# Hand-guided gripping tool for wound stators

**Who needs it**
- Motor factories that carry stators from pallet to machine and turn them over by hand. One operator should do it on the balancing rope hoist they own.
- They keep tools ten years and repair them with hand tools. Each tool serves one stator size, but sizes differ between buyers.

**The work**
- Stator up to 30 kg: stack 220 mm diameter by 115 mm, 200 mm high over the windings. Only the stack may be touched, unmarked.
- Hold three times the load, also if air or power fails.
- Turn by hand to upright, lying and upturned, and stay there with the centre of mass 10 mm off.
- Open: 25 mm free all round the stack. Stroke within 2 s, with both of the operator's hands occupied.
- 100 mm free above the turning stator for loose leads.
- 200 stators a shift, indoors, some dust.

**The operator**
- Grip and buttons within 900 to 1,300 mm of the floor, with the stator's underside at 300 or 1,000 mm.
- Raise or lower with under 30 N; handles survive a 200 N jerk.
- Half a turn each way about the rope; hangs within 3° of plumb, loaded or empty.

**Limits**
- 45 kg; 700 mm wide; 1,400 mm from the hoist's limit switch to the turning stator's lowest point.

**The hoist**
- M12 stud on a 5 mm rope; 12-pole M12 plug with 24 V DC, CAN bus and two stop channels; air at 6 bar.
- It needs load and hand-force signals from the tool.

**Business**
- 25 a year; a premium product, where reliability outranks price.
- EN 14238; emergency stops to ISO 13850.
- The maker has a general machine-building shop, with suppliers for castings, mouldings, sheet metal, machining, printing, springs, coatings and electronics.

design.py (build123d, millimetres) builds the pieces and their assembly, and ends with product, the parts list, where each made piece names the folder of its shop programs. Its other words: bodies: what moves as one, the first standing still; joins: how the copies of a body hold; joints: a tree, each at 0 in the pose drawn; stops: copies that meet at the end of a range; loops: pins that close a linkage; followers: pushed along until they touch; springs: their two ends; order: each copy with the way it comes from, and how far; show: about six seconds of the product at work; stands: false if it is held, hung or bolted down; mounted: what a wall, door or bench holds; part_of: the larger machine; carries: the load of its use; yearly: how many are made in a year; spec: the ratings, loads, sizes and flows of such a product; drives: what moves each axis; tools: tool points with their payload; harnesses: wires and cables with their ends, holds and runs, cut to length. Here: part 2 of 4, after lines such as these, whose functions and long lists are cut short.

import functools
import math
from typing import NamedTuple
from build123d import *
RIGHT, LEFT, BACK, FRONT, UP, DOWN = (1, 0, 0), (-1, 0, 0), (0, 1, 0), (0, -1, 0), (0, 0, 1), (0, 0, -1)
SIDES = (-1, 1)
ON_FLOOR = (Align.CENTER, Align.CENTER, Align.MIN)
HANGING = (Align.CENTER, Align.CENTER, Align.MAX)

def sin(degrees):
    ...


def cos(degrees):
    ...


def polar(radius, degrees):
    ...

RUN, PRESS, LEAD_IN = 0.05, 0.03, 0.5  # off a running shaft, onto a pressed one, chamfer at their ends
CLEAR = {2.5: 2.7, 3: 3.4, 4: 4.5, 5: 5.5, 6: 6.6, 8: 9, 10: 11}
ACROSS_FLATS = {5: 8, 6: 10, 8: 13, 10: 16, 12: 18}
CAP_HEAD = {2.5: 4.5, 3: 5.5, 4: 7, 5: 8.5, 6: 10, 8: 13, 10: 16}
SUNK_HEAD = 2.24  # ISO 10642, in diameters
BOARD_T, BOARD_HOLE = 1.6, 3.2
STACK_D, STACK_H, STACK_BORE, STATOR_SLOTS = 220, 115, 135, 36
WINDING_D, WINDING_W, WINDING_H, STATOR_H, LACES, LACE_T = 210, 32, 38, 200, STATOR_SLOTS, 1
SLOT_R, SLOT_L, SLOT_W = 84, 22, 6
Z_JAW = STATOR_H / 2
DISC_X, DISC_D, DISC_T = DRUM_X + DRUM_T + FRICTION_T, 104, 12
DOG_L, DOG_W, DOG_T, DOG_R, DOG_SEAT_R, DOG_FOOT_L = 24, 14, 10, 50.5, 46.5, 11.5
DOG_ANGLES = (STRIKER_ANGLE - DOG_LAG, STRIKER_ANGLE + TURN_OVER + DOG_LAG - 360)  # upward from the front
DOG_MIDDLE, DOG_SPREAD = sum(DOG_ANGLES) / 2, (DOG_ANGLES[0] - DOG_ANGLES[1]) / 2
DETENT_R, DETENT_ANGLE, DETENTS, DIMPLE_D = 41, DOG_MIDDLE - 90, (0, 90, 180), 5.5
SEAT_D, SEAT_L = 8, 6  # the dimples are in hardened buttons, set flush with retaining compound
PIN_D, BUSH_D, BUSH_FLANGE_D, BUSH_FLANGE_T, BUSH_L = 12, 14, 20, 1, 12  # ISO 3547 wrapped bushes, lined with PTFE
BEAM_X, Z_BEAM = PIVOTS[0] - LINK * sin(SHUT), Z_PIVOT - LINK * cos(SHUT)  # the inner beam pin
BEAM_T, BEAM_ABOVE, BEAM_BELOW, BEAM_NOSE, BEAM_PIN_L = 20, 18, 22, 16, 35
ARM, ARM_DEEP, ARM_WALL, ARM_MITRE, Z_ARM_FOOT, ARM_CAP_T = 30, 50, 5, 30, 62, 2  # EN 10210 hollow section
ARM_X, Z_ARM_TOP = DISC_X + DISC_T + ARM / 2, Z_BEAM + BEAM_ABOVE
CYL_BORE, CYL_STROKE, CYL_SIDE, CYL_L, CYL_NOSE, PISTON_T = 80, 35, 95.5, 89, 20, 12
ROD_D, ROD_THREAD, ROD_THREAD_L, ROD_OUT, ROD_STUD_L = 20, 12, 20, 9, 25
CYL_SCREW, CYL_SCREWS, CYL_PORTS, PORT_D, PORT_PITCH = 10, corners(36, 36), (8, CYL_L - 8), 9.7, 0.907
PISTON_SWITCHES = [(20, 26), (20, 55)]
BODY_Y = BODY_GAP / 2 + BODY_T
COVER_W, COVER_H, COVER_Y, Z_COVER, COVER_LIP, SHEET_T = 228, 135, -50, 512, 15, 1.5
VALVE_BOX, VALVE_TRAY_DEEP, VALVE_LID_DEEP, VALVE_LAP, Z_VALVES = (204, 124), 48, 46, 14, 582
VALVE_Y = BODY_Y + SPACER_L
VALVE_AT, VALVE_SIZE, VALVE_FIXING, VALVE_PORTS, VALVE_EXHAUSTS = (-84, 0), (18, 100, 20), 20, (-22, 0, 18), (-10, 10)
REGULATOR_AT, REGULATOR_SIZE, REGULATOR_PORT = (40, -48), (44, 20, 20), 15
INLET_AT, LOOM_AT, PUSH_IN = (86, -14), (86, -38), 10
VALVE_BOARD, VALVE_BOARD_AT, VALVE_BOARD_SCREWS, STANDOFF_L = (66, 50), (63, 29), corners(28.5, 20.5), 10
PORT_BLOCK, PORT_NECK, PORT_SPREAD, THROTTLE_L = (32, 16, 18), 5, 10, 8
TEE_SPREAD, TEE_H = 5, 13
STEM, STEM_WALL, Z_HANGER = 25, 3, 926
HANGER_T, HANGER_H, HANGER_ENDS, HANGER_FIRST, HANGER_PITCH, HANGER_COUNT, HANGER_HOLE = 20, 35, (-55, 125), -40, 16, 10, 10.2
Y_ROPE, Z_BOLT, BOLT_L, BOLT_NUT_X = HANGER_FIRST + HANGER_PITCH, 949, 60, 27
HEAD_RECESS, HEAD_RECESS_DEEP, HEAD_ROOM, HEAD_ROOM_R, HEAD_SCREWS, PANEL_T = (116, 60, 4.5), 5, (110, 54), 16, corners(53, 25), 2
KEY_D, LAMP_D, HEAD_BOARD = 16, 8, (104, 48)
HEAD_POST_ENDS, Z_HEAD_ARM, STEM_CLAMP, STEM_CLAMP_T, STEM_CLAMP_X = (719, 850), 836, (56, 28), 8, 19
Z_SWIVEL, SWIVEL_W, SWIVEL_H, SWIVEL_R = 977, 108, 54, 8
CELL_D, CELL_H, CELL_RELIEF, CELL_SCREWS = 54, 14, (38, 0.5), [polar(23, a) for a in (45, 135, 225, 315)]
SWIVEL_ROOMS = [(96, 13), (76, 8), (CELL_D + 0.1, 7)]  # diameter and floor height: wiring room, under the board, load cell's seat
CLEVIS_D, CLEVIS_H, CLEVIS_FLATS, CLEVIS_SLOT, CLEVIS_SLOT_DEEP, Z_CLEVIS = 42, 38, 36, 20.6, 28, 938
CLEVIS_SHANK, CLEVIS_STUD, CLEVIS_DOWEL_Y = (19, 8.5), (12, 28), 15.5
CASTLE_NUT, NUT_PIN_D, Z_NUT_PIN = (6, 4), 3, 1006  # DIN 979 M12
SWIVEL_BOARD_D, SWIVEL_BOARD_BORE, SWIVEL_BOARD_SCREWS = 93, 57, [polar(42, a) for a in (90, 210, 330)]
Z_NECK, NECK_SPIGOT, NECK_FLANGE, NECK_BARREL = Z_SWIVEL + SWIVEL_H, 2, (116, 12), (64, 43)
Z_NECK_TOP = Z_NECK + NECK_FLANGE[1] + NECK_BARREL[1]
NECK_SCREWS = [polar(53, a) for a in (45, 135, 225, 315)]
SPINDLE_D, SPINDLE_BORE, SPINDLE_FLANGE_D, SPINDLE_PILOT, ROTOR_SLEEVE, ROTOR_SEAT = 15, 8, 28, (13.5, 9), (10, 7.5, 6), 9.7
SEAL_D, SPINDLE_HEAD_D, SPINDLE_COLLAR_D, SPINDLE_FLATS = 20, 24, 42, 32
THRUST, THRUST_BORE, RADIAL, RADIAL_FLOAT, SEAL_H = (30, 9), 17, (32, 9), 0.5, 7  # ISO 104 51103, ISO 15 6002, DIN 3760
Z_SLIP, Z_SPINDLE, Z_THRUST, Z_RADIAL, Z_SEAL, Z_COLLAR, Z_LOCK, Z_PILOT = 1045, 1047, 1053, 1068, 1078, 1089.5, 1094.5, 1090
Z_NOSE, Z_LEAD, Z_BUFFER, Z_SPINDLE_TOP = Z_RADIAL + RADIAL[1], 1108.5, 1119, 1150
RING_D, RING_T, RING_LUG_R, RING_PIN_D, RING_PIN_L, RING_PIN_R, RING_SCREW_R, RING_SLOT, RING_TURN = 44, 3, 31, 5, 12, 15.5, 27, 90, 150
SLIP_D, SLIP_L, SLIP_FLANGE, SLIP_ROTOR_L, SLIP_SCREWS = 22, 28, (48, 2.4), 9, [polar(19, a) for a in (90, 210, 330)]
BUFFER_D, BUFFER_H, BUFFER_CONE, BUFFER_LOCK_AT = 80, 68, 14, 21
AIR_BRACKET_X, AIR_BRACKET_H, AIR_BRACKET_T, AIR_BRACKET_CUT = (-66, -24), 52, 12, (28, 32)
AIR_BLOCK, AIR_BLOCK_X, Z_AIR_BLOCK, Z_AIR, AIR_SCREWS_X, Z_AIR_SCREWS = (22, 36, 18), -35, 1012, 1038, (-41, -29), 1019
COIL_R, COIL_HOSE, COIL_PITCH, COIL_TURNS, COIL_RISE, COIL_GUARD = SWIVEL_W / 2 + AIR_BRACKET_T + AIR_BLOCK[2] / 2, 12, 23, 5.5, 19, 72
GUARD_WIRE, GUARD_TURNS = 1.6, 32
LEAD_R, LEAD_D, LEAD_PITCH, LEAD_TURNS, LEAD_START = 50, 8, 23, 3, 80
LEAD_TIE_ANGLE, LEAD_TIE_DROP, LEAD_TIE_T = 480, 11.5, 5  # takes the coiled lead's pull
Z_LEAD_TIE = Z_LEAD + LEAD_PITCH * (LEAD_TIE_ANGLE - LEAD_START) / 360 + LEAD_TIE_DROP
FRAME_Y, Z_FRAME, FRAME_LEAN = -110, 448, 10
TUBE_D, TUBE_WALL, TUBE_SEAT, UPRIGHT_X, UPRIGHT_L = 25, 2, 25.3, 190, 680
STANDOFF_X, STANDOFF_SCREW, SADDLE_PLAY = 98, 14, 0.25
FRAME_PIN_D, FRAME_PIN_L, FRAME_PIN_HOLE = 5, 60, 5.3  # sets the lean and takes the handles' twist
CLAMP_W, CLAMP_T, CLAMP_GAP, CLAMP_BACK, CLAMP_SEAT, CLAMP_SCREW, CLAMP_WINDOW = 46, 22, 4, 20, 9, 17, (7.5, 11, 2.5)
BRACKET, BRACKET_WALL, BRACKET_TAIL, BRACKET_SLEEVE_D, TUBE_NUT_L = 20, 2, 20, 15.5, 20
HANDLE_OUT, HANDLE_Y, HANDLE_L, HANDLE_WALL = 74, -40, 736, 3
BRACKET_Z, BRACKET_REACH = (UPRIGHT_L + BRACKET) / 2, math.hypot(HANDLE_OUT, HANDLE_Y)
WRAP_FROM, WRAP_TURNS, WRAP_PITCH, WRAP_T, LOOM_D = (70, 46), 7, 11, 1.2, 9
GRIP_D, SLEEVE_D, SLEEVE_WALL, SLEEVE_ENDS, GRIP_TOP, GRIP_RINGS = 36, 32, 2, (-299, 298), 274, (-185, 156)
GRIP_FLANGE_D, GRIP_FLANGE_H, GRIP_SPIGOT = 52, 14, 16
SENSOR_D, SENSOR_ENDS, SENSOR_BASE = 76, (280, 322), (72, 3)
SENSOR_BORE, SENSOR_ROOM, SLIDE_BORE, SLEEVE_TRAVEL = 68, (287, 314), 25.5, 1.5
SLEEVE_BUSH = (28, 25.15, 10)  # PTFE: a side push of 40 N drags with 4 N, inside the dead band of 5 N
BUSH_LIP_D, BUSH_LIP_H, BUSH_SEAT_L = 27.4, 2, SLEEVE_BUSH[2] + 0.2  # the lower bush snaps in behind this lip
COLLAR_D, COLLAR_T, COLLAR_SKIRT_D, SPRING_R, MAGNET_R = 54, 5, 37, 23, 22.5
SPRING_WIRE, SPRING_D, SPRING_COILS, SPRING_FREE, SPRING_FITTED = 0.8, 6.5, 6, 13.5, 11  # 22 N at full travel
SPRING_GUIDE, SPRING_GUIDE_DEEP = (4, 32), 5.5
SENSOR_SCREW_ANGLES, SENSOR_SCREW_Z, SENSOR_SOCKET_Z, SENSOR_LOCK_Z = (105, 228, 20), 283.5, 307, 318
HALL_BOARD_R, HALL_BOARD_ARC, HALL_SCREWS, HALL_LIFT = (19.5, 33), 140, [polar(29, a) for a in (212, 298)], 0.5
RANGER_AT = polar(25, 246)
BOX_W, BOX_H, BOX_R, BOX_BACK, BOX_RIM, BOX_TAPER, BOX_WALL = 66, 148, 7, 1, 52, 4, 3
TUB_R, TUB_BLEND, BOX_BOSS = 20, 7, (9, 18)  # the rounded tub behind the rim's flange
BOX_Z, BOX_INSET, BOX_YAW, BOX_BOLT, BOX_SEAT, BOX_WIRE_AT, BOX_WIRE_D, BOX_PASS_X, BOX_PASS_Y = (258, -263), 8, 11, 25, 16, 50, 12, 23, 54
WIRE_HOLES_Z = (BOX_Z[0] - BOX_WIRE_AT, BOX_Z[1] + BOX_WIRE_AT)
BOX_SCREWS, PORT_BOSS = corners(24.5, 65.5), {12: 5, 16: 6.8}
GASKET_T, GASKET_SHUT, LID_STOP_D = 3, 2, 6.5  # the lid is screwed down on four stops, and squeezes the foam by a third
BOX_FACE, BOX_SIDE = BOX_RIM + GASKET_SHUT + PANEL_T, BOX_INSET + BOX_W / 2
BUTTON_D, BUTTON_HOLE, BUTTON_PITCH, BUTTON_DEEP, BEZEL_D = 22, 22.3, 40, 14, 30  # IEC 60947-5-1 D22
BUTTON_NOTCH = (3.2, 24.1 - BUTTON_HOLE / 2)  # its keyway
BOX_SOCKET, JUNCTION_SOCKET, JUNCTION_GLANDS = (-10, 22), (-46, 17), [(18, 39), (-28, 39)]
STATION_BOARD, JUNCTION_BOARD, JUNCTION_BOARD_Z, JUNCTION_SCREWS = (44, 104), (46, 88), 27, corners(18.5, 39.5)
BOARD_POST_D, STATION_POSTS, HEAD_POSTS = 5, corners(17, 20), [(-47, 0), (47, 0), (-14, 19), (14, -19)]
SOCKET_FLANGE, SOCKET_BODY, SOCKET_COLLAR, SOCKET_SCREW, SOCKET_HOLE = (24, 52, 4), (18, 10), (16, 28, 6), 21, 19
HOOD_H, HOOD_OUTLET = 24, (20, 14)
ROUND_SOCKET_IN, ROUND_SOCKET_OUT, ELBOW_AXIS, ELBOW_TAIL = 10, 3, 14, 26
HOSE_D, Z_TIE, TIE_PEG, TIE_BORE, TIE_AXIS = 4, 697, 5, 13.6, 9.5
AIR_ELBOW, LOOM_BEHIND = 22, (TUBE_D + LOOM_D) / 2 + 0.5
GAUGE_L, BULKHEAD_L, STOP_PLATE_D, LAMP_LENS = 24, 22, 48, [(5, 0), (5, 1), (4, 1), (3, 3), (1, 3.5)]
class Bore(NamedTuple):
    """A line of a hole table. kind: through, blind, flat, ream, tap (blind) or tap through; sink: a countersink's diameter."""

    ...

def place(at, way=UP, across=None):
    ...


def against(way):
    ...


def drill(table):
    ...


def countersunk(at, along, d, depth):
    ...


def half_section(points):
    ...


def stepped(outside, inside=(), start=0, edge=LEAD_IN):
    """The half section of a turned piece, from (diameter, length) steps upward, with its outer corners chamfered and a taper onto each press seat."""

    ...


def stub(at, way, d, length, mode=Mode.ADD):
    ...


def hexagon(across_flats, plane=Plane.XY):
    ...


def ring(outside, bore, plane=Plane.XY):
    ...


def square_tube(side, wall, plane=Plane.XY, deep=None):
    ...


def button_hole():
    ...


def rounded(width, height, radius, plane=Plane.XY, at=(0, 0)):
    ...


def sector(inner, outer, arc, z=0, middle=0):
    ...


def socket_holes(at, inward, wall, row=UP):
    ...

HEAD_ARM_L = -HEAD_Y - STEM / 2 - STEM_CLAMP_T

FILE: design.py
def make_head_arm():
    with BuildPart() as arm:
        extrude(square_tube(BRACKET, BRACKET_WALL, Plane.YZ.offset(8)), HEAD_ARM_L - 8)
        Cylinder(TUBE_D / 2, BRACKET, mode=Mode.SUBTRACT)
    return arm.part


def make_stem_clamp():
    with BuildPart() as plate:
        with BuildSketch():
            RectangleRounded(*STEM_CLAMP, 3)
            with GridLocations(2 * STEM_CLAMP_X, 0, 2, 1):
                Circle(CLEAR[6] / 2, mode=Mode.SUBTRACT)
        extrude(amount=STEM_CLAMP_T)
    return plate.part


# ======== Swivel: the neck hangs on a thrust bearing on the spindle's solid flange. The clevis is clamped to the hub of a shear-web load
# cell, which takes the side moments itself: nothing rubs beside it, and a broken cell's hub is caught by the housing's floor
CLEVIS_HOLES = [
    Bore((CLEVIS_FLATS / 2, 0, Z_BOLT - Z_CLEVIS), LEFT, HANGER_HOLE, CLEVIS_FLATS),
    Bore((0, CLEVIS_DOWEL_Y, CLEVIS_H), DOWN, 5, CLEVIS_H - CLEVIS_SLOT_DEEP),
    Bore((CLEVIS_STUD[0] / 2, 0, Z_NUT_PIN - Z_CLEVIS), LEFT, NUT_PIN_D, CLEVIS_STUD[0]),
]


def make_clevis():
    with BuildPart() as clevis:
        revolve(stepped([(CLEVIS_D, CLEVIS_H), CLEVIS_SHANK, CLEVIS_STUD], edge=1), Axis.Z)
        Box(CLEVIS_SLOT, CLEVIS_D + 2, CLEVIS_SLOT_DEEP, align=ON_FLOOR, mode=Mode.SUBTRACT)
        with GridLocations(CLEVIS_FLATS + 10, 0, 2, 1):
            Box(10, CLEVIS_D, CLEVIS_SLOT_DEEP, align=ON_FLOOR, mode=Mode.SUBTRACT)
        drill(CLEVIS_HOLES)
    return clevis.part


SWIVEL_TOP_HOLES = [Bore((x, y, SWIVEL_H), DOWN, 5, 15, "tap") for x, y in NECK_SCREWS]
CELL_HOLES = [countersunk((x, y, 0), UP, 4, SWIVEL_ROOMS[2][1]) for x, y in CELL_SCREWS]
SWIVEL_FLOOR_HOLES = [Bore((0, 0, 0), UP, CLEVIS_SHANK[0] + 1, SWIVEL_ROOMS[2][1]), Bore((0, CLEVIS_DOWEL_Y, 0), UP, 6, SWIVEL_ROOMS[2][1]), *CELL_HOLES]
SWIVEL_JIG_HOLES = [
    *(Bore((x, y, 0), UP, 3, SWIVEL_ROOMS[0][1], "tap through") for x, y in SWIVEL_BOARD_SCREWS),
    *(Bore((x, -SWIVEL_W / 2, Z_AIR_SCREWS - Z_SWIVEL), BACK, 4, 8, "tap") for x in AIR_SCREWS_X),
    *(h for s in SIDES for h in socket_holes((s * SWIVEL_W / 2, 0, SWIVEL_H / 2), (-s, 0, 0), 6)),
]
SWIVEL_JIG_HOLES = [h._replace(kind="tap", depth=8) if h.d == 3 and 0 < h.at[2] < SWIVEL_ROOMS[0][1] else h for h in SWIVEL_JIG_HOLES]  # the lower socket screws end in the floor


def make_swivel_housing():
    with BuildPart() as housing:
        extrude(rounded(SWIVEL_W, SWIVEL_W, SWIVEL_R), SWIVEL_H)
        for d, floor in SWIVEL_ROOMS:
            stub((0, 0, floor), UP, d, SWIVEL_H, Mode.SUBTRACT)
        drill(SWIVEL_TOP_HOLES + SWIVEL_FLOOR_HOLES + SWIVEL_JIG_HOLES)
    return housing.part


NECK_HOLES = [
    *(Bore((x, y, 0), UP, CLEAR[5], NECK_FLANGE[1]) for x, y in NECK_SCREWS),
    *(Bore((x, y, Z_SLIP - Z_NECK), UP, 3, 8, "tap") for x, y in SLIP_SCREWS),
    Bore((0, RING_SCREW_R, Z_NECK_TOP - Z_NECK), DOWN, 5, 14, "tap"),
]


def make_swivel_neck():
    shoulder, seat = Z_THRUST + THRUST[1], Z_RADIAL - RADIAL_FLOAT
    bores = [(SLIP_FLANGE[0] + 1.5, Z_SLIP - Z_NECK + NECK_SPIGOT), (THRUST[0] + 0.2, shoulder - Z_SLIP), (22, seat - shoulder), (RADIAL[0], Z_NECK_TOP - seat)]
    with BuildPart() as neck:
        revolve(stepped([(SWIVEL_ROOMS[0][0] - 0.1, NECK_SPIGOT), NECK_FLANGE, NECK_BARREL], bores, -NECK_SPIGOT), Axis.Z)
        drill(NECK_HOLES)
    return neck.part


SPINDLE_HOLES = [
    Bore((0, 0, 0), UP, ROTOR_SEAT, SLIP_ROTOR_L, "blind"),
    Bore((0, 0, Z_PILOT + SPINDLE_PILOT[1] - Z_SPINDLE), DOWN, SPINDLE_BORE, Z_PILOT + SPINDLE_PILOT[1] - Z_SPINDLE - SLIP_ROTOR_L, sink=SPINDLE_BORE + 2),
    Bore((-SPINDLE_PILOT[0] / 2, 0, Z_LOCK - Z_SPINDLE), RIGHT, 4.2, 4),  # for the lock screw; spotted through the tightened head
    *(Bore((0, s * 10, 0), UP, 4, 3, "blind") for s in SIDES),  # for a face spanner
]


def make_spindle():
    """Goes in from below. Its head clamps the radial bearing's inner ring on the shoulder; the outer ring floats, so no ball is preloaded."""
    with BuildPart() as spindle:
        revolve(stepped([(SPINDLE_FLANGE_D, Z_THRUST - Z_SPINDLE), (THRUST_BORE, Z_RADIAL - Z_THRUST), (SPINDLE_D, Z_PILOT - Z_RADIAL), SPINDLE_PILOT], edge=0.3), Axis.Z)
        drill(SPINDLE_HOLES)
    return spindle.part


SPINDLE_HEAD_HOLES = [
    Bore((0, 0, 0), UP, SPINDLE_D - 1, Z_LEAD - Z_NOSE + 3.5, "blind"),
    Bore((0, 0, 0), UP, SPINDLE_D, Z_PILOT - Z_NOSE + 2, "tap", fine=1),
    Bore((SPINDLE_FLATS / 2, 0, Z_LEAD - Z_NOSE), LEFT, 16, SPINDLE_FLATS / 2 - 3.5, "tap", fine=1.5),
    Bore((-SPINDLE_FLATS / 2, 0, Z_LOCK - Z_NOSE), RIGHT, 4, (SPINDLE_FLATS - SPINDLE_D) / 2 + 1, "tap through"),
    Bore((0, RING_PIN_R, Z_COLLAR - Z_NOSE), UP, RING_PIN_D, RING_PIN_L - RING_T, "blind"),
    Bore((0, 0, Z_SPINDLE_TOP - Z_NOSE), DOWN, 12, 23, "tap"),
]


def make_spindle_head():
    with BuildPart() as head:
        revolve(stepped([(SEAL_D, Z_COLLAR - Z_NOSE), (SPINDLE_COLLAR_D, Z_BUFFER - Z_COLLAR), (SPINDLE_HEAD_D - 0.1, Z_SPINDLE_TOP - Z_BUFFER)]), Axis.Z)
        with GridLocations(SPINDLE_FLATS + 10, 0, 2, 1):
            Box(10, SPINDLE_COLLAR_D, Z_BUFFER - Z_NOSE, align=ON_FLOOR, mode=Mode.SUBTRACT)
        drill(SPINDLE_HEAD_HOLES)
    return head.part


def make_stop_ring():
    """The spindle head's pin runs in its slot, and its lug meets a screw on the neck from either side."""
    play = 0.25
    lug = 180 - RING_TURN - math.degrees(math.asin(CAP_HEAD[5] / 2 / RING_SCREW_R))
    slot = RING_SLOT - math.degrees(play / RING_PIN_R)
    with BuildPart() as stop:
        extrude(ring(RING_D, SEAL_D + 0.3), RING_T)
        extrude(sector(RING_D / 2 - 1, RING_LUG_R, 2 * lug, middle=270), RING_T)
        with BuildSketch():
            with BuildLine(mode=Mode.PRIVATE):
                track = CenterArc((0, 0), RING_PIN_R, 90 - slot, 2 * slot)
            SlotArc(track, RING_PIN_D + 2 * play)
        extrude(amount=RING_T, mode=Mode.SUBTRACT)
    return stop.part


BUFFER_HOLES = [
    Bore((0, BUFFER_D / 2, BUFFER_LOCK_AT), FRONT, 6, (BUFFER_D - SPINDLE_HEAD_D) / 2 + 1, "tap through"),
    Bore((*polar(BUFFER_D / 2, LEAD_TIE_ANGLE), Z_LEAD_TIE - Z_BUFFER), (*polar(-1, LEAD_TIE_ANGLE), 0), 4, 13, "tap"),
]


def make_rope_buffer():
    """Guides the coils, and meets the hoist's upper limit switch."""
    with BuildPart() as buffer:
        Cylinder(BUFFER_D / 2, BUFFER_H, align=ON_FLOOR)
        chamfer(buffer.edges().filter_by(GeomType.CIRCLE), BUFFER_CONE)
        Hole(SPINDLE_HEAD_D / 2)
        chamfer(buffer.edges().filter_by(GeomType.CIRCLE).group_by(SortBy.RADIUS)[0], LEAD_IN)
        drill(BUFFER_HOLES)
    return buffer.part


AIR_BRACKET_HOLES = [Bore((x, Z_AIR_SCREWS - Z_SWIVEL, AIR_BRACKET_T), DOWN, CLEAR[4], AIR_BRACKET_T) for x in AIR_SCREWS_X]


def make_air_bracket():
    left, right = AIR_BRACKET_X
    with BuildPart() as bracket:
        with BuildSketch() as outline:
            Polygon((left, 0), (right - AIR_BRACKET_CUT[0], 0), (right, AIR_BRACKET_CUT[1]), (right, AIR_BRACKET_H), (left, AIR_BRACKET_H), align=None)
            fillet(outline.vertices(), 1.5)
        extrude(amount=AIR_BRACKET_T)
        drill(AIR_BRACKET_HOLES)
    return bracket.part


AIR_BLOCK_HOLES = [
    Bore((AIR_BLOCK[0] / 2, Z_AIR - Z_AIR_BLOCK, AIR_BLOCK[2] / 2), LEFT, 12, AIR_BLOCK[0], "tap through", fine=1.5),
    *(Bore((x - AIR_BLOCK_X, Z_AIR_SCREWS - Z_AIR_BLOCK, AIR_BLOCK[2]), DOWN, CLEAR[4], AIR_BLOCK[2]) for x in AIR_SCREWS_X),
]


def make_air_block():
    with BuildPart() as block:
        Box(*AIR_BLOCK, align=(Align.CENTER, Align.MIN, Align.MIN))
        drill(AIR_BLOCK_HOLES)
    return block.part


# ======== H-frame
UPRIGHT_HOLES = [
    *(Bore((0, -TUBE_D / 2, z + s * BOX_BOLT), BACK, CLEAR[5], TUBE_D) for z in BOX_Z for s in SIDES),
    *(Bore((0, -TUBE_D / 2, z), BACK, BOX_WIRE_D, 5) for z in WIRE_HOLES_Z),
]


def make_upright():
    with BuildPart() as tube:
        extrude(ring(TUBE_D, TUBE_D - 2 * TUBE_WALL), UPRIGHT_L / 2, both=True)
        drill(UPRIGHT_HOLES)
    return tube.part


CROSSBAR_HOLES = [Bore((s * STANDOFF_X, *polar(-TUBE_D / 2, FRAME_LEAN)), (0, *polar(1, FRAME_LEAN)), FRAME_PIN_HOLE, TUBE_D) for s in SIDES]


def make_crossbar():
    with BuildPart() as tube:
        extrude(ring(TUBE_D, TUBE_D - 2 * TUBE_WALL, Plane.YZ), UPRIGHT_X - 5, both=True)
        with GridLocations(2 * UPRIGHT_X, 0, 2, 1):
            Cylinder(TUBE_D / 2, 2 * TUBE_D, mode=Mode.SUBTRACT)
        drill(CROSSBAR_HOLES)
    return tube.part


TUBE_NUT_HOLES = [Bore((0, 0, 0), UP, 10, TUBE_NUT_L, "tap through")]


def make_tube_nut():
    with BuildPart() as plug:
        revolve(stepped([(TUBE_D - 2 * TUBE_WALL - 0.4, TUBE_NUT_L)], edge=3), Axis.Z)  # the chamfer takes the weld, which is dressed flush
        drill(TUBE_NUT_HOLES)
    return plug.part


STANDOFF_REACH = -FRAME_Y - BODY_Y
STANDOFF_HOLES = [
    *(Bore((CLAMP_GAP, s * CLAMP_SCREW, 0), RIGHT, 5, 14, "tap") for s in SIDES),
    *(Bore((STANDOFF_REACH, s * STANDOFF_SCREW, 0), LEFT, 6, 19, "tap") for s in SIDES),
    Bore((TUBE_D / 2 - LEAD_IN, 0, 0), RIGHT, FRAME_PIN_D, FRAME_PIN_L / 2 + LEAD_IN, "blind"),
]


def saddle(back, play=0):
    """A block that takes a frame tube, whose axis is z."""
    with BuildSketch() as section:
        with Locations((CLAMP_GAP, 0)):
            Rectangle(back - CLAMP_GAP, CLAMP_W, align=(Align.MIN, Align.CENTER))
        with Locations((-play, 0)):
            Circle(TUBE_D / 2 + play, mode=Mode.SUBTRACT)
    return section.sketch


def make_frame_standoff():
    with BuildPart() as standoff:
        extrude(saddle(STANDOFF_REACH), CLAMP_T / 2, both=True)
        drill(STANDOFF_HOLES)
    return standoff.part


CLAMP_POCKETS = [Bore((CLAMP_BACK, s * CLAMP_SCREW, 0), LEFT, 9.5, CLAMP_BACK - CLAMP_SEAT, "flat") for s in SIDES]
CLAMP_CAP_HOLES = [*CLAMP_POCKETS, *(Bore((CLAMP_SEAT, s * CLAMP_SCREW, 0), LEFT, CLEAR[5], CLAMP_SEAT - CLAMP_GAP) for s in SIDES), Bore((CLAMP_BACK, 0, 0), LEFT, FRAME_PIN_HOLE, 8)]
CLAMP_SEAT_HOLES = [*CLAMP_POCKETS, *(Bore((CLAMP_SEAT, s * CLAMP_SCREW, 0), LEFT, 5, CLAMP_SEAT - CLAMP_GAP, "tap through") for s in SIDES)]


def clamp_half(holes, play=0):
    with BuildPart() as half:
        extrude(saddle(CLAMP_BACK, play), CLAMP_T / 2, both=True)
        for s in SIDES:
            extrude(rounded(*CLAMP_WINDOW, Plane.XZ.offset(s * CLAMP_SCREW), (CLAMP_SEAT + CLAMP_WINDOW[0] / 2, 0)), s * CLAMP_W, mode=Mode.SUBTRACT)
        drill(holes)
    return half.part


def make_clamp_cap():
    return clamp_half(CLAMP_CAP_HOLES)


def make_clamp_seat():
    return clamp_half(CLAMP_SEAT_HOLES, SADDLE_PLAY)  # the play allows for the weld's pull


def make_bracket():
    with BuildPart() as bracket:
        extrude(square_tube(BRACKET, BRACKET_WALL, Plane.YZ.offset(-BRACKET_TAIL)), BRACKET_TAIL + BRACKET_REACH - CLAMP_BACK)
    return bracket.part


BOLTED_BRACKET_HOLES = [Bore((0, 0, BRACKET / 2), DOWN, BRACKET_SLEEVE_D, BRACKET)]


def make_bolted_bracket():
    with BuildPart() as bracket:
        extrude(square_tube(BRACKET, BRACKET_WALL, Plane.YZ.offset(-BRACKET_TAIL)), BRACKET_TAIL + BRACKET_REACH - CLAMP_BACK)
        drill(BOLTED_BRACKET_HOLES)
    return bracket.part


def make_bracket_sleeve():  # welded through both walls and dressed flush, so that the bolt can't crush them
    with BuildPart() as sleeve:
        revolve(stepped([(BRACKET_SLEEVE_D - 0.2, BRACKET)], [(10.5, BRACKET)], -BRACKET / 2, 0.3), Axis.Z)
    return sleeve.part


def make_handle():
    with BuildPart() as tube:
        extrude(ring(TUBE_D, TUBE_D - 2 * HANDLE_WALL), HANDLE_L / 2, both=True)
    return tube.part


# ======== Sensing handle: heights are those of the frame. The sleeve floats between springs, and its magnet over a Hall sensor
def make_sleeve():
    with BuildPart() as sleeve:
        extrude(ring(SLEEVE_D, SLEEVE_D - 2 * SLEEVE_WALL), SLEEVE_ENDS[1] - SLEEVE_ENDS[0])
    return sleeve.part


def make_grip():
    with BuildPart() as grip:
        extrude(ring(GRIP_D, SLEEVE_D), GRIP_TOP - SLEEVE_ENDS[0])
    return grip.part


def make_grip_flange():
    bore, spigot, rim = SLIDE_BORE / 2, SLEEVE_D / 2 - SLEEVE_WALL - 0.15, GRIP_FLANGE_D / 2
    seat, lip, ledge = SLEEVE_BUSH[0] / 2, BUSH_LIP_D / 2, BUSH_LIP_H - GRIP_FLANGE_H
    outline = [(lip + LEAD_IN, -GRIP_FLANGE_H), (rim - 1, -GRIP_FLANGE_H), (rim, 1 - GRIP_FLANGE_H), (rim, -6), (GRIP_D / 2, 0), (spigot, 0)]
    outline += [(spigot, GRIP_SPIGOT - LEAD_IN), (spigot - LEAD_IN, GRIP_SPIGOT), (bore, GRIP_SPIGOT)]
    outline += [(bore, ledge + BUSH_SEAT_L), (seat, ledge + BUSH_SEAT_L), (seat, ledge), (lip, ledge), (lip, ledge - LEAD_IN)]
    with BuildPart() as flange:
        revolve(half_section(outline), Axis.Z)
    return flange.part


COLLAR_HOLES = [*(Bore((s * SPRING_R, 0, 0), UP, SPRING_GUIDE[0] + 0.5, COLLAR_T) for s in SIDES), Bore((0, -MAGNET_R, 0), UP, 6.1, COLLAR_T)]


def make_sleeve_collar():
    hub = SPRING_FITTED - SLEEVE_TRAVEL
    with BuildPart() as collar:
        revolve(stepped([(COLLAR_SKIRT_D, hub), (COLLAR_D, COLLAR_T), (SLEEVE_D + 2, hub)], [(SLEEVE_D + 0.2, hub), (SLIDE_BORE, COLLAR_T + hub - SLEEVE_BUSH[2]), SLEEVE_BUSH[::2]], -hub), Axis.Z)
        drill(COLLAR_HOLES)
    return collar.part


SENSOR_LOCK_ANGLES = (45, 135)
SENSOR_HOUSING_HOLES = [
    *(Bore((*polar(SENSOR_D / 2, a), SENSOR_SCREW_Z - SENSOR_ENDS[0]), (*polar(-1, a), 0), CLEAR[3], 5) for a in SENSOR_SCREW_ANGLES),
    *(Bore((*polar(SENSOR_D / 2, a), SENSOR_LOCK_Z - SENSOR_ENDS[0]), (*polar(-1, a), 0), 5, (SENSOR_D - TUBE_D) / 2 + 1, "tap through") for a in SENSOR_LOCK_ANGLES),
    Bore((0, SENSOR_D / 2, SENSOR_SOCKET_Z - SENSOR_ENDS[0]), FRONT, 8, 5, "tap through", fine=1),
]


def make_sensor_housing():
    low, high = SENSOR_ENDS
    with BuildPart() as housing:
        revolve(stepped([(SENSOR_D, high - low)], [(SENSOR_BORE, SENSOR_ROOM[1] - low), (TUBE_SEAT, high - SENSOR_ROOM[1])], edge=0.8), Axis.Z)
        drill(SENSOR_HOUSING_HOLES)
    return housing.part


SENSOR_FLOOR = SENSOR_ROOM[0] - SENSOR_ENDS[0]
SENSOR_BASE_HOLES = [
    *(Bore((*polar(SENSOR_BORE / 2, a), SENSOR_SCREW_Z - SENSOR_ENDS[0]), (*polar(-1, a), 0), 3, 5, "tap") for a in SENSOR_SCREW_ANGLES),
    *(Bore((s * SPRING_R, 0, SENSOR_FLOOR), DOWN, SPRING_GUIDE[0] + 0.1, SPRING_GUIDE_DEEP, "blind") for s in SIDES),
    *(Bore((x, y, SENSOR_FLOOR), DOWN, 2.5, 5, "tap") for x, y in HALL_SCREWS),
    Bore((*RANGER_AT, SENSOR_FLOOR), DOWN, 10, SENSOR_FLOOR + SENSOR_BASE[1]),
]


def make_sensor_base():
    with BuildPart() as base:
        revolve(stepped([SENSOR_BASE, (SENSOR_BORE - 0.1, SENSOR_FLOOR)], [(SLEEVE_D + 1, SENSOR_FLOOR + SENSOR_BASE[1])], -SENSOR_BASE[1]), Axis.Z)
        drill(SENSOR_BASE_HOLES)
    return base.part


def make_spring():
    with BuildPart() as spring:
        extrude(ring(SPRING_D, SPRING_D - 2 * SPRING_WIRE), SPRING_FITTED)
    return spring.part


def make_lower_spring():
    with BuildPart() as spring:
        extrude(ring(SPRING_D, SPRING_D - 2 * SPRING_WIRE), SPRING_FITTED)
    return spring.part


# ======== Button boxes: tapered tubs with a flange, and a saddle for the upright; the upper ones are bolted back to back
def box_section(z, inset):
    less = 2 * (inset + BOX_TAPER * (BOX_RIM - z) / (BOX_RIM - BOX_BACK))
    return rounded(BOX_W - less, BOX_H - less, TUB_R - less / 2, Plane.XY.offset(z), (BOX_INSET, 0))


def box_shell(riser=0, passage=0, ports=(), posts=()):
    """riser, passage: the ends (1 or -1) at which wires pass into the upright and to the box behind; ports: (thread, (y, z)) in the inner side; posts carry a board."""
    floor, screws = BOX_BACK + BOX_WALL, [(BOX_INSET + x, y) for x, y in BOX_SCREWS]
    with BuildPart() as tub:
        loft([box_section(BOX_BACK, 0), box_section(BOX_RIM, 0)])
        fillet(tub.edges().group_by(Axis.Z)[0], TUB_BLEND)
    with BuildPart() as room:
        loft([box_section(floor, BOX_WALL), box_section(BOX_RIM, BOX_WALL)])
        fillet(room.edges().group_by(Axis.Z)[0], TUB_BLEND - BOX_WALL)
    with BuildPart() as seat:
        with BuildSketch(Plane.XZ):
            Circle(TUBE_D / 2 + BOX_WALL)
            with Locations((0, floor - 1)):
                Rectangle(BOX_W, BOX_W, align=(Align.CENTER, Align.MAX), mode=Mode.SUBTRACT)
        extrude(amount=BOX_H / 2, both=True)
        add(tub.part, mode=Mode.INTERSECT)
    with BuildPart() as shell:
        add(tub.part)
        extrude(rounded(BOX_W + 1, BOX_H + 1, BOX_R, Plane.XY.offset(BOX_RIM), (BOX_INSET, 0)), -BOX_WALL)
        add(room.part, mode=Mode.SUBTRACT)
        add(seat.part)
        for x, y in screws:
            stub((x, y, BOX_RIM), DOWN, *BOX_BOSS)
            stub((x, y, BOX_RIM), UP, LID_STOP_D, GASKET_SHUT)
            stub((x, y, BOX_RIM), UP, 3.8, GASKET_SHUT, Mode.SUBTRACT)
            stub((x, y, BOX_RIM), DOWN, 2.8, 14, Mode.SUBTRACT)
        for x, y in posts:
            stub((BOX_INSET + x, y, floor), UP, 7, JUNCTION_BOARD_Z - floor)
            stub((BOX_INSET + x, y, JUNCTION_BOARD_Z), DOWN, 2.3, 10, Mode.SUBTRACT)
        for s in SIDES:
            stub((0, s * BOX_BOLT, floor), UP, 14, BOX_SEAT - floor)
            stub((0, s * BOX_BOLT, 0), UP, CLEAR[5], BOX_SEAT, Mode.SUBTRACT)
        if riser:
            stub((0, riser * BOX_WIRE_AT, floor), UP, BOX_WIRE_D + 6, BOX_SEAT - floor)
            stub((0, riser * BOX_WIRE_AT, 0), UP, BOX_WIRE_D, BOX_SEAT, Mode.SUBTRACT)
        stub((0, -BOX_H / 2, 0), BACK, TUBE_D, BOX_H, Mode.SUBTRACT)
        if passage:
            stub((BOX_PASS_X, passage * BOX_PASS_Y, 0), UP, BOX_WIRE_D + 6, floor)
            stub((BOX_PASS_X, passage * BOX_PASS_Y, 0), UP, BOX_WIRE_D, floor, Mode.SUBTRACT)
        for d, (y, z) in ports:
            stub((BOX_SIDE, y, z), LEFT, d + 7, PORT_BOSS[d])
            stub((BOX_SIDE, y, z), LEFT, d + 0.3, PORT_BOSS[d], Mode.SUBTRACT)
    return shell.part


SOCKET_PORTS, JUNCTION_PORTS = [(16, BOX_SOCKET)], [(16, JUNCTION_SOCKET), *((12, at) for at in JUNCTION_GLANDS)]


def make_left_lower_shell():
    return box_shell(riser=1)


def make_right_lower_shell():
    return box_shell(riser=-1)


def make_upper_shell():
    return box_shell(riser=-1, passage=1)


def make_socket_shell():
    return box_shell(riser=1, passage=-1, ports=SOCKET_PORTS)


def make_rear_shell():
    return box_shell(passage=-1, ports=SOCKET_PORTS)


def make_junction_shell():
    return box_shell(passage=1, ports=JUNCTION_PORTS, posts=JUNCTION_SCREWS)


def make_gasket():
    with BuildPart() as gasket:
        with BuildSketch():
            RectangleRounded(BOX_W + 2, BOX_H + 2, BOX_R + 1)
            RectangleRounded(BOX_W - 10, BOX_H - 12, 26, mode=Mode.SUBTRACT)
            with Locations(BOX_SCREWS):
                Circle(LID_STOP_D / 2, mode=Mode.SUBTRACT)
        extrude(amount=GASKET_T)
    return gasket.part


def lid_outline():
    with BuildSketch() as outline:
        RectangleRounded(BOX_W - 3, BOX_H - 3, BOX_R - 1)
        with Locations(BOX_SCREWS):
            Circle(2, mode=Mode.SUBTRACT)
    return outline.sketch


def make_blank_lid():
    with BuildPart() as lid:
        extrude(lid_outline(), PANEL_T)
    return lid.part


def make_button_lid():
    hole = button_hole()
    with BuildPart() as lid:
        extrude(lid_outline(), PANEL_T)
        with BuildSketch(), GridLocations(0, BUTTON_PITCH, 1, 3):
            add(hole)
        extrude(amount=PANEL_T, mode=Mode.SUBTRACT)
    return lid.part


# ======== Bare boards
def bare_board(outline, screws=(), d=BOARD_HOLE):
    with BuildPart() as board:
        extrude(outline, BOARD_T)
        drill([Bore((x, y, 0), UP, d, BOARD_T) for x, y in screws])
    return board.part


def make_swivel_board():
    return bare_board(ring(SWIVEL_BOARD_D, SWIVEL_BOARD_BORE), SWIVEL_BOARD_SCREWS)


def make_head_board():
    return bare_board(rounded(*HEAD_BOARD, HEAD_ROOM_R - 2), HEAD_POSTS)


def make_hall_board():
    return bare_board(sector(*HALL_BOARD_R, HALL_BOARD_ARC, middle=270), HALL_SCREWS, CLEAR[2.5])


def make_junction_board():
    return bare_board(rounded(*JUNCTION_BOARD, 2), JUNCTION_SCREWS)


def make_valve_board():
    return bare_board(rounded(*VALVE_BOARD, 2), VALVE_BOARD_SCREWS)


def make_lamp_board():
    return bare_board(rounded(*STATION_BOARD, 4), STATION_POSTS)


def make_stop_board():
    return bare_board(rounded(*STATION_BOARD, 4), STATION_POSTS)


# ======== Standard parts
def cap_screw(d, length):
    with BuildPart() as screw:
        revolve(stepped([(d, length), (CAP_HEAD[d], d)], start=-length, edge=d / 16), Axis.Z)
        extrude(hexagon(0.8 * d, Plane.XY.offset(d)), -0.55 * d, mode=Mode.SUBTRACT)
    return screw.part


def sunk_screw(d, length):
    head = SUNK_HEAD * d
    with BuildPart() as screw:
        revolve(half_section([(0, -length), (d / 2, -length), (d / 2, (d - head) / 2), (head / 2, 0), (0, 0)]), Axis.Z)
        extrude(hexagon(0.64 * d), -0.44 * d, mode=Mode.SUBTRACT)
    return screw.part


def pan_screw(d, length):
    head, high = {2.9: (5.6, 2.4), 3: (5.6, 2.4), 3.5: (6.6, 2.9), 4: (8, 3.1)}[d]
    with BuildPart() as screw:
        revolve(half_section([(0, -length), (d / 2, -length), (d / 2, 0), (head / 2, 0), (head / 2, 0.45 * high), (0.3 * head, high), (0, high)]), Axis.Z)
        with Locations((0, 0, high)), PolarLocations(0, 2, 0, 180):
            Box(0.5 * head, 0.8, high / 2, align=HANGING, mode=Mode.SUBTRACT)
    return screw.part


def set_screw(d, length):
    with BuildPart() as screw:
        revolve(stepped([(d, length)], start=-length, edge=0.6), Axis.Z)
        extrude(hexagon(d / 2), -d / 2, mode=Mode.SUBTRACT)
    return screw.part


def hex_nut(d, high, collar=0, across_flats=None):
    flats = across_flats or ACROSS_FLATS[d]
    with BuildPart() as nut:
        extrude(hexagon(flats), high)
        if collar:
            with Locations((0, 0, high)):
                Cone(0.47 * flats, 0.4 * flats, collar, align=ON_FLOOR)
        Hole(d / 2)
    return nut.part


def castle_nut():
    with BuildPart() as nut:
        extrude(hexagon(ACROSS_FLATS[CLEVIS_STUD[0]]), CASTLE_NUT[0])
        stub((0, 0, CASTLE_NUT[0]), UP, 16, CASTLE_NUT[1])
        with Locations((0, 0, CASTLE_NUT[0])), PolarLocations(0, 3, 0, 180):
            Box(20, NUT_PIN_D + 0.5, CASTLE_NUT[1], align=ON_FLOOR, mode=Mode.SUBTRACT)
        Hole(CLEVIS_STUD[0] / 2)
    return nut.part


def flanged_bush(length):
    return turned([(BUSH_D, length - BUSH_FLANGE_T), (BUSH_FLANGE_D, BUSH_FLANGE_T)], [(PIN_D, length)], BUSH_FLANGE_T - length, 0.3)


def detent_seat():
    with BuildPart() as button:
        Cylinder(SEAT_D / 2, SEAT_L, align=HANGING)
        chamfer(button.edges().group_by(Axis.Z)[0], LEAD_IN)
        drill([Bore((0, 0, 0), DOWN, 3, SEAT_L, sink=DIMPLE_D)])
    return button.part


def board_post():
    with BuildPart() as post:
        Cylinder(BOARD_POST_D / 2, BUTTON_DEEP, align=HANGING)
        Hole(1.5, 8)
    return post.part


def washer(outside, bore, high):
    with BuildPart() as plain:
        extrude(ring(outside, bore), high)
    return plain.part


def saddle_washer():
    with BuildPart() as seat:
        extrude(ring(16, CLEAR[5]), BOX_SEAT)
        stub((0, -TUBE_D, 0), BACK, TUBE_D, 2 * TUBE_D, Mode.SUBTRACT)
    return seat.part


def turned(outside, inside=(), start=0, edge=0.2):
    with BuildPart() as piece:
        revolve(stepped(outside, inside, start, edge), Axis.Z)
    return piece.part


def o_ring(bore, cord):
    with BuildPart() as seal:
        Torus((bore + cord) / 2, cord / 2)
    return seal.part


def gland():
    with BuildPart() as body:
        revolve(half_section([(0, -8), (6, -8), (6, 5.5), (8.4, 5.5), (8.4, 16), (6, 22), (0, 22)]), Axis.Z)
        extrude(hexagon(15), 3.5)
        Hole(3)
    return body.part


def square_plug():
    with BuildPart() as plug:
        extrude(rounded(BRACKET, BRACKET, BRACKET_WALL + 1), 4)
        extrude(rounded(BRACKET - 2 * BRACKET_WALL, BRACKET - 2 * BRACKET_WALL, 1.5), -10)
    return plug.part


# ======== Bought units
def cylinder_barrel():
    with BuildPart() as barrel:
        extrude(rounded(CYL_SIDE, CYL_SIDE, 9), CYL_L)
        stub((0, 0, CYL_NOSE), UP, CYL_BORE, PISTON_T + CYL_STROKE, Mode.SUBTRACT)
        stub((0, 0, 0), UP, ROD_D, CYL_NOSE, Mode.SUBTRACT)
        for x, y in CYL_SCREWS:
            stub((x, y, CYL_L), DOWN, CYL_SCREW, 18, Mode.SUBTRACT)
        for z, way in zip(CYL_PORTS, (UP, DOWN)):
            stub((0, CYL_SIDE / 2, z), FRONT, PORT_D, 15, Mode.SUBTRACT)
            stub((0, CYL_SIDE / 2 - 11, z), way, 4, 14, Mode.SUBTRACT)
        with Locations((PISTON_SWITCHES[0][0], CYL_SIDE / 2 - 2)):
            Box(4, 4, CYL_L, align=ON_FLOOR, mode=Mode.SUBTRACT)
    return barrel.part


def cylinder_rod():
    with BuildPart() as rod:
        revolve(stepped([(ROD_D - RUN, ROD_OUT + CYL_NOSE + CYL_STROKE), (CYL_BORE - 0.1, PISTON_T)]), Axis.Z)
        stub((0, 0, 0), UP, ROD_THREAD, ROD_THREAD_L, Mode.SUBTRACT)
        with GridLocations(17 + ROD_D, 0, 2, 1):  # spanner flats
            Box(ROD_D, ROD_D, ROD_OUT - 2, align=ON_FLOOR, mode=Mode.SUBTRACT)
    return rod.part


def piston_switch():
    with BuildPart() as switch:
        Box(4, 5, 22, align=(Align.CENTER, Align.MIN, Align.CENTER))
    return switch.part


def push_in(at, way=UP, deep=0):
    """A push-in port for the 4 mm tube."""
    stub(at, way, 9, PUSH_IN)
    stub(Vector(at) + Vector(way) * PUSH_IN, against(way), 2.5, PUSH_IN + deep, Mode.SUBTRACT)

def valve():
    wide, long, high = VALVE_SIZE
    with BuildPart() as body:
        extrude(rounded(wide, long, 1), high)
        with GridLocations(0, long - 20, 1, 2):
            Box(wide - 2, 18, high + 8, align=ON_FLOOR)  # solenoids
        push_in((0, -VALVE_PORTS[0], high), deep=6)
        for z in VALVE_PORTS[1:]:
            stub((0, -z, high), DOWN, 5, 6, Mode.SUBTRACT)
        for z in VALVE_EXHAUSTS:
            stub((wide / 2, -z, high / 2), LEFT, 5, 6, Mode.SUBTRACT)
        for s in SIDES:
            stub((0, s * VALVE_FIXING, 0), UP, 4, 8, Mode.SUBTRACT)
    return body.part


def throttle():
    with BuildPart() as body:
        stub((0, 0, 0), DOWN, 5, 5)
        extrude(hexagon(10), THROTTLE_L)
        stub((0, 0, THROTTLE_L / 2), RIGHT, 5, 12)  # needle
        push_in((0, 0, THROTTLE_L), deep=THROTTLE_L + 5)
    return body.part


def port_tee():
    with BuildPart() as body:
        stub((0, 0, 0), DOWN, 5, 5)
        extrude(hexagon(10), PORT_NECK)
        extrude(rounded(10, 2 * TEE_SPREAD + 10, 4, Plane.XY.offset(PORT_NECK)), TEE_H - PORT_NECK)
        for s in SIDES:
            push_in((0, s * TEE_SPREAD, TEE_H), deep=5)
        stub((0, 0, -5), UP, 2.5, TEE_H + 1, Mode.SUBTRACT)
        stub((0, -TEE_SPREAD, TEE_H - 4), BACK, 3, 2 * TEE_SPREAD, Mode.SUBTRACT)
    return body.part


def regulator():
    long, wide, high = REGULATOR_SIZE
    with BuildPart() as body:
        extrude(rounded(long, wide, 3), high)
        stub((0, 0, high), UP, 16, 16)  # knob
        for s in SIDES:
            push_in((s * REGULATOR_PORT, 0, high), deep=6)
            stub((s * REGULATOR_PORT, 0, 0), UP, 4, 8, Mode.SUBTRACT)
        stub((-REGULATOR_PORT, 0, high - 5), RIGHT, 3, 2 * REGULATOR_PORT, Mode.SUBTRACT)
    return body.part


def port_block(gauge=False):
    """A banjo on a cylinder port: a throttle with its needle's knob, or a check valve with its pilot, a gauge port and a vent button."""
    with BuildPart() as block:
        stub((0, 0, 0), DOWN, PORT_D, 7)
        stub((0, 0, 0), UP, 14, PORT_NECK)
        extrude(rounded(*PORT_BLOCK[:2], 3, Plane.XY.offset(PORT_NECK)), PORT_BLOCK[2])
        for s in SIDES if gauge else SIDES[:1]:
            push_in((s * PORT_SPREAD, 0, PORT_NECK + PORT_BLOCK[2]), deep=5)
        stub((0, 0, -7), UP, 4, PORT_NECK + PORT_BLOCK[2] + 5, Mode.SUBTRACT)
        stub((-PORT_SPREAD, 0, PORT_NECK + PORT_BLOCK[2] - 4), RIGHT, 3, PORT_SPREAD, Mode.SUBTRACT)
        if gauge:
            stub((PORT_BLOCK[0] / 2, 0, PORT_NECK + 8), LEFT, 5, PORT_BLOCK[0] / 2, Mode.SUBTRACT)
        stub((0, 0, PORT_NECK + PORT_BLOCK[2]), UP, 8, PUSH_IN)
    return block.part


def air_elbow(through=0):
    """M12 x 1.5 swivel elbow whose port points along x; through: the length of a bulkhead's shank."""
    with BuildPart() as elbow:
        stub((0, 0, 0), DOWN, 12, through or 8)
        extrude(hexagon(15), 7)
        stub((0, 0, 7), UP, 10, AIR_ELBOW - 2)
        stub((0, 0, AIR_ELBOW), RIGHT, 8, 6)
        push_in((6, 0, AIR_ELBOW), RIGHT, 6)
        stub((0, 0, AIR_ELBOW + 2), DOWN, 3, 60, Mode.SUBTRACT)
    return elbow.part


def coil_point(angle):
    ease = min(angle / 100, 1)
    return COIL_R * sin(angle), -COIL_R * cos(angle), (COIL_RISE + COIL_PITCH * angle / 360) * ease * ease * (3 - 2 * ease)


def coil_path(start, end):
    count = round((end - start) / 18)
    heading = [Vector(coil_point(a + 0.01)) - Vector(coil_point(a)) for a in (start, end)]
    with BuildLine() as path:
        Spline([coil_point(start + (end - start) * k / count) for k in range(count + 1)], tangents=[h.normalized() for h in heading], tangent_scalars=(1, 1))
    return path.line


def air_coil():  # the lowest turns of a hose that stretches with the lift, drawn rigid
    path = coil_path(0, 360 * COIL_TURNS).edge()
    outside, bore = (Solid.sweep(Face(Wire.make_circle(d / 2, Plane(path @ 0, z_dir=path % 0))), path, is_frenet=True).faces().sort_by(SortBy.AREA) for d in (COIL_HOSE, COIL_HOSE - 4))
    mouths = [Face(a.outer_wire(), [b.outer_wire()]) for a, b in zip(outside[:2].sort_by(Axis.Z), bore[:2].sort_by(Axis.Z))]
    return Solid(Shell([outside[-1], bore[-1], *mouths]))


def coil_fitting():
    path, face = coil_path(0, COIL_GUARD), AIR_BLOCK_X + AIR_BLOCK[0] / 2
    with BuildPart() as fitting:
        sweep(ring(COIL_HOSE + GUARD_WIRE, COIL_HOSE, Plane(path @ 0, z_dir=path % 0)), path)
        winding = washer(COIL_HOSE + 2 * GUARD_WIRE, COIL_HOSE + GUARD_WIRE / 2, GUARD_WIRE)  # the spring guard's turns, as rings on a sleeve
        add([place(path @ (k / GUARD_TURNS), path % (k / GUARD_TURNS)) * winding for k in range(1, GUARD_TURNS)])
        stub((face - 8, -COIL_R, 0), RIGHT, 12, 8)
        stub((face, -COIL_R, 0), RIGHT, 15, 0.5 - face)
        for x, long in ((face, 5), (face + 11, 10)):
            extrude(hexagon(17, Plane((x, -COIL_R, 0), z_dir=RIGHT)), long)
        stub((face - 8, -COIL_R, 0), RIGHT, COIL_HOSE - 5, 9 - face, Mode.SUBTRACT)
    return fitting.part


def coiled_lead():  # the lowest turns of a lead that stretches with the lift, drawn rigid
    x = SPINDLE_FLATS / 2 + ELBOW_AXIS
    points = [(x, ELBOW_TAIL + 1, 0), (*polar(LEAD_R - 2.5, 58), 0)]
    points += [(*polar(LEAD_R, a), LEAD_PITCH * (a - LEAD_START) / 360) for a in range(LEAD_START, LEAD_START + 360 * LEAD_TURNS + 1, 20)]
    with BuildPart() as lead:
        with BuildLine():
            Line((x, ELBOW_TAIL, 0), points[0])
            Spline(points, tangents=[BACK, (*polar(1, LEAD_START + 90), 0.07)], tangent_scalars=(1, 1))
        with BuildSketch(Plane((x, ELBOW_TAIL, 0), z_dir=BACK)):
            Circle(LEAD_D / 2)
        sweep()
    return lead.part


def rope_terminal():  # with a stub of the rope
    with BuildPart() as terminal:
        revolve(half_section([(0, -20), (6, -20), (6, 20), (5, 22), (5, 62), (2.5, 66), (2.5, 110), (0, 110)]), Axis.Z)
    return terminal.part


def load_cell():
    with BuildPart() as cell:
        revolve(stepped([(CELL_D, CELL_H - 2), (24, 2)], [(CLEVIS_STUD[0] + 0.2, CELL_H)]), Axis.Z)
        stub((0, 0, 0), UP, *CELL_RELIEF, Mode.SUBTRACT)
        for x, y in CELL_SCREWS:
            stub((x, y, 0), UP, 4, 11, Mode.SUBTRACT)
    return cell.part


def slip_ring_stator():
    with BuildPart() as stator:
        stub((0, 0, 0), DOWN, *SLIP_FLANGE)
        stub((0, 0, 0), DOWN, SLIP_D, SLIP_L)
        stub((0, 0, 0), DOWN, SPINDLE_BORE, 20, Mode.SUBTRACT)
        drill([Bore((x, y, 0), DOWN, CLEAR[3], SLIP_FLANGE[1]) for x, y in SLIP_SCREWS])
    return stator.part


def panel_socket():
    with BuildPart() as socket:
        extrude(rounded(*SOCKET_FLANGE[:2], 3), SOCKET_FLANGE[2])
        extrude(rounded(*SOCKET_COLLAR[:2], 3), SOCKET_FLANGE[2] + SOCKET_COLLAR[2])
        stub((0, 0, 0), DOWN, *SOCKET_BODY)
        drill([countersunk((0, s * SOCKET_SCREW, SOCKET_FLANGE[2]), DOWN, 3, SOCKET_FLANGE[2]) for s in SIDES])
    return socket.part


def hood_plug():
    seat = Plane.XY.offset(SOCKET_FLANGE[2])
    with BuildPart() as hood:
        extrude(rounded(*SOCKET_FLANGE[:2], 3, seat), HOOD_H - 5)
        chamfer(hood.edges().group_by(Axis.Z)[-1], 1.5)
        extrude(rounded(SOCKET_FLANGE[0] - 4, 32, 3, seat), HOOD_H)  # locking lever
        stub((0, 0, HOOD_OUTLET[1]), RIGHT, 15, HOOD_OUTLET[0])
        for s in SIDES:
            stub((-SOCKET_FLANGE[0] / 2 - 1.5, s * SOCKET_SCREW, 13), RIGHT, 6, SOCKET_FLANGE[0] + 3)
        extrude(rounded(*SOCKET_COLLAR[:2], 3, seat), SOCKET_COLLAR[2], mode=Mode.SUBTRACT)
    return hood.part


def round_socket():
    with BuildPart() as socket:
        stub((0, 0, 0), DOWN, 16, ROUND_SOCKET_IN)
        extrude(hexagon(18), ROUND_SOCKET_OUT)
        stub((0, 0, ROUND_SOCKET_OUT), DOWN, 12, 9, Mode.SUBTRACT)
    return socket.part


def elbow_plug():  # only its coupling screw turns; drawn as one piece
    with BuildPart() as plug:
        revolve(stepped([(12, 7), (17, ELBOW_AXIS + 8 - ROUND_SOCKET_OUT)], start=ROUND_SOCKET_OUT - 7), Axis.Z)
        fillet(plug.edges().group_by(Axis.Z)[-1], 0.5)
        stub((0, 0, ELBOW_AXIS), RIGHT, 14, ELBOW_TAIL)
        stub((ELBOW_TAIL - 12, 0, ELBOW_AXIS), RIGHT, 18, 10)
    return plug.part


def operator(head, d=BUTTON_D):
    """A panel button or lamp for a board behind the panel; head: its half outline in front of the panel."""
    with BuildPart() as body:
        revolve(half_section([(0, -PANEL_T - BUTTON_DEEP), (d / 2, -PANEL_T - BUTTON_DEEP), (d / 2, 0), *head, (0, head[-1][1])]), Axis.Z)
        if d == BUTTON_D:  # the key that keeps it from turning
            Box(BUTTON_NOTCH[0] - 0.2, BUTTON_NOTCH[1] - 0.2, PANEL_T - 0.2, align=(Align.CENTER, Align.MIN, Align.MAX))
    return body.part


def push_button():
    return operator([(BEZEL_D / 2, 0), (BEZEL_D / 2, 6), (14, 9), (12, 9), (12, 7), (11.5, 7), (11.5, 9.5), (10, 10.5)])


def pilot_lamp():
    return operator([(BEZEL_D / 2, 0), (BEZEL_D / 2, 4), (13.5, 5), (13, 10), (11, 12), (6, 13)])


def stop_button(collar):
    return operator([(collar / 2, 0), (collar / 2, 1), (14, 1), (14, 10), (10, 11), (10, 15), (16, 17), (16, 24), (14, 27), (8, 28.5)])


def stop_plate():
    with BuildPart() as plate:
        Cylinder(STOP_PLATE_D / 2, 1, align=ON_FLOOR)
        extrude(button_hole(), 1, mode=Mode.SUBTRACT)
    return plate.part


def push_mount_tie():
    with BuildPart() as tie:
        revolve(half_section([(0, 0), (TIE_PEG / 2, 0), (TIE_PEG / 2, -STEM_WALL), (TIE_PEG / 2 + 0.4, -STEM_WALL), (TIE_PEG / 2 - 0.7, -8), (0, -8)]), Axis.Z)
        Box(2, 2 * TIE_PEG, 8, align=HANGING, mode=Mode.SUBTRACT)
        stub((0, 0, 0), UP, 12, 2.5)
        extrude(ring(TIE_BORE + 2.4, TIE_BORE, Plane((0, 0, TIE_AXIS), z_dir=RIGHT)), 2.4, both=True)
    return tie.part


def screw_mount_tie():
    with BuildPart() as tie:
        extrude(rounded(10, LEAD_TIE_DROP + 10, 2, at=(0, -LEAD_TIE_DROP / 2)), LEAD_TIE_T)
        Hole(CLEAR[4] / 2)
        extrude(ring(LEAD_D + 2.6, LEAD_D, Plane((0, -LEAD_TIE_DROP, LEAD_R - BUFFER_D / 2), z_dir=(math.tau * LEAD_R, LEAD_PITCH, 0))), 1.8, both=True)
    return tie.part


def spiral_wrap():
    """Turns of band round an upright and the loom behind it."""
    with BuildPart() as slit:
        with BuildLine():
            Helix(WRAP_PITCH, WRAP_PITCH, TUBE_D / 2, (0, 0, WRAP_PITCH / 2))
        with BuildSketch(Plane.XZ), Locations((LOOM_BEHIND, WRAP_PITCH / 2)):
            Rectangle(2 * LOOM_D, 1)
        sweep(is_frenet=True)
    with BuildPart() as wrap:
        with BuildSketch() as section:
            for more, mode in ((WRAP_T, Mode.ADD), (0, Mode.SUBTRACT)):
                large, small = TUBE_D / 2 + more, LOOM_D / 2 + more
                slope = math.degrees(math.asin((large - small) / LOOM_BEHIND))
                (x, y), (u, v) = polar(large, slope), polar(small, slope)
                with BuildLine():
                    ThreePointArc((-x, y), (0, -large), (x, y))
                    Line((x, y), (u, v + LOOM_BEHIND))
                    ThreePointArc((u, v + LOOM_BEHIND), (0, small + LOOM_BEHIND), (-u, v + LOOM_BEHIND))
                    Line((-u, v + LOOM_BEHIND), (-x, y))
                make_face(mode=mode)
        extrude(amount=WRAP_TURNS * WRAP_PITCH)
        with Locations([(0, 0, k * WRAP_PITCH) for k in range(WRAP_TURNS - 1)]):
            add(slit.part, mode=Mode.SUBTRACT)
        with Locations([(TUBE_D / 2, 0, z) for z in (0, WRAP_TURNS * WRAP_PITCH)]):
            Box(LOOM_D, 2, WRAP_PITCH + 0.5, mode=Mode.SUBTRACT)
    return wrap.part


def stator_slots(less=0):
    with BuildSketch() as slots:
        with PolarLocations(SLOT_R, STATOR_SLOTS):
            Rectangle(SLOT_L - less, SLOT_W - less)
    return slots.sketch


def stator_stack():
    with BuildPart() as stack:
        extrude(ring(STACK_D, STACK_BORE), STACK_H / 2, both=True)
        extrude(stator_slots(), STACK_H / 2, both=True, mode=Mode.SUBTRACT)
    return stack.part


def winding_section(side, more=0):
    return rounded(WINDING_W + 2 * more, WINDING_H + 2 * more, 14 + more, Plane.XZ, ((WINDING_D - WINDING_W) / 2, side * ((STATOR_H - WINDING_H) / 2 - LACE_T)))


def stator_winding():
    with BuildPart() as winding:
        extrude(stator_slots(0.1), (STATOR_H - WINDING_H) / 2, both=True)
        for s in SIDES:
            revolve(winding_section(s), Axis.Z)
    return winding.part


def stator_lacing():
    with BuildPart() as loop:
        extrude(winding_section(1, LACE_T), 1, both=True)
        extrude(winding_section(1, 0.05), 1, both=True, mode=Mode.SUBTRACT)
    with BuildPart() as lacing:
        extrude(ring(WINDING_D - WINDING_W + 2, WINDING_D - WINDING_W - 2, Plane.XY.offset(STATOR_H / 2)), -LACE_T)
        with PolarLocations(0, LACES):
            add(loop.part)
    return lacing.part


# ======== Places; of each pair the left one comes first
def spot(where, x=0, y=0, z=0):
    return [round(v, 3) for v in (where * Pos(x, y, z)).position]


def heading(where, way=UP):
    return [round(v, 5) for v in (where * Pos(*way)).position - where.position]


def facing(x, y, z):
    return place((x, y, z), FRONT, RIGHT)


def backward(x, y, z):
    return place((x, y, z), BACK, LEFT)


def seats(where, holes, above=0):
    """For the screws of a hole table, with their heads so far above the mouths."""
    return [where * place(h.at, against(h.along)) * Pos(0, 0, above) for h in holes]


def on_axle(s, x):
    return place((s * x, 0, Z_JAW), (s, 0, 0), FRONT)


def rim(angle):
    return 0, -cos(angle), sin(angle)


def on_rim(s, x, radius, angle):
    return place(Vector(s * x, 0, Z_JAW) + Vector(rim(angle)) * radius, rim(angle), (-s, 0, 0))


def on_detent(s, x):
    return place(Vector(s * x, 0, Z_JAW) + Vector(rim(DETENT_ANGLE)) * DETENT_R, (-s, 0, 0))


def on_tray(at, above=SHEET_T):
    return place((at[0], VALVE_Y + above, Z_VALVES + at[1]), BACK, RIGHT)


def on_upright(s, z=0):
    return FRAME * Pos(s * UPRIGHT_X, 0, z) * Rot(0, 0, s * BOX_YAW)


def on_box_side(box, at, down=1):
    return box * place((BOX_SIDE, *at), RIGHT, (0, down, 0))


HALVES = [Rot(0, 0, 180), Rot(0, 0, 0)]
JAWS = [Pos(0, 0, Z_JAW) * half for half in HALVES]
ARMS = [Pos(s * ARM_X, 0, Z_ARM_FOOT) for s in SIDES]
BEAMS = [half * facing(BEAM_X, BEAM_T / 2, Z_BEAM) for half in HALVES]
DISCS = [place((s * DISC_X, 0, Z_JAW), (s, 0, 0), rim(DOG_MIDDLE)) for s in SIDES]
DOGS = [on_rim(s, DISC_X + DISC_T / 2, DOG_SEAT_R, a) for s in SIDES for a in DOG_ANGLES]
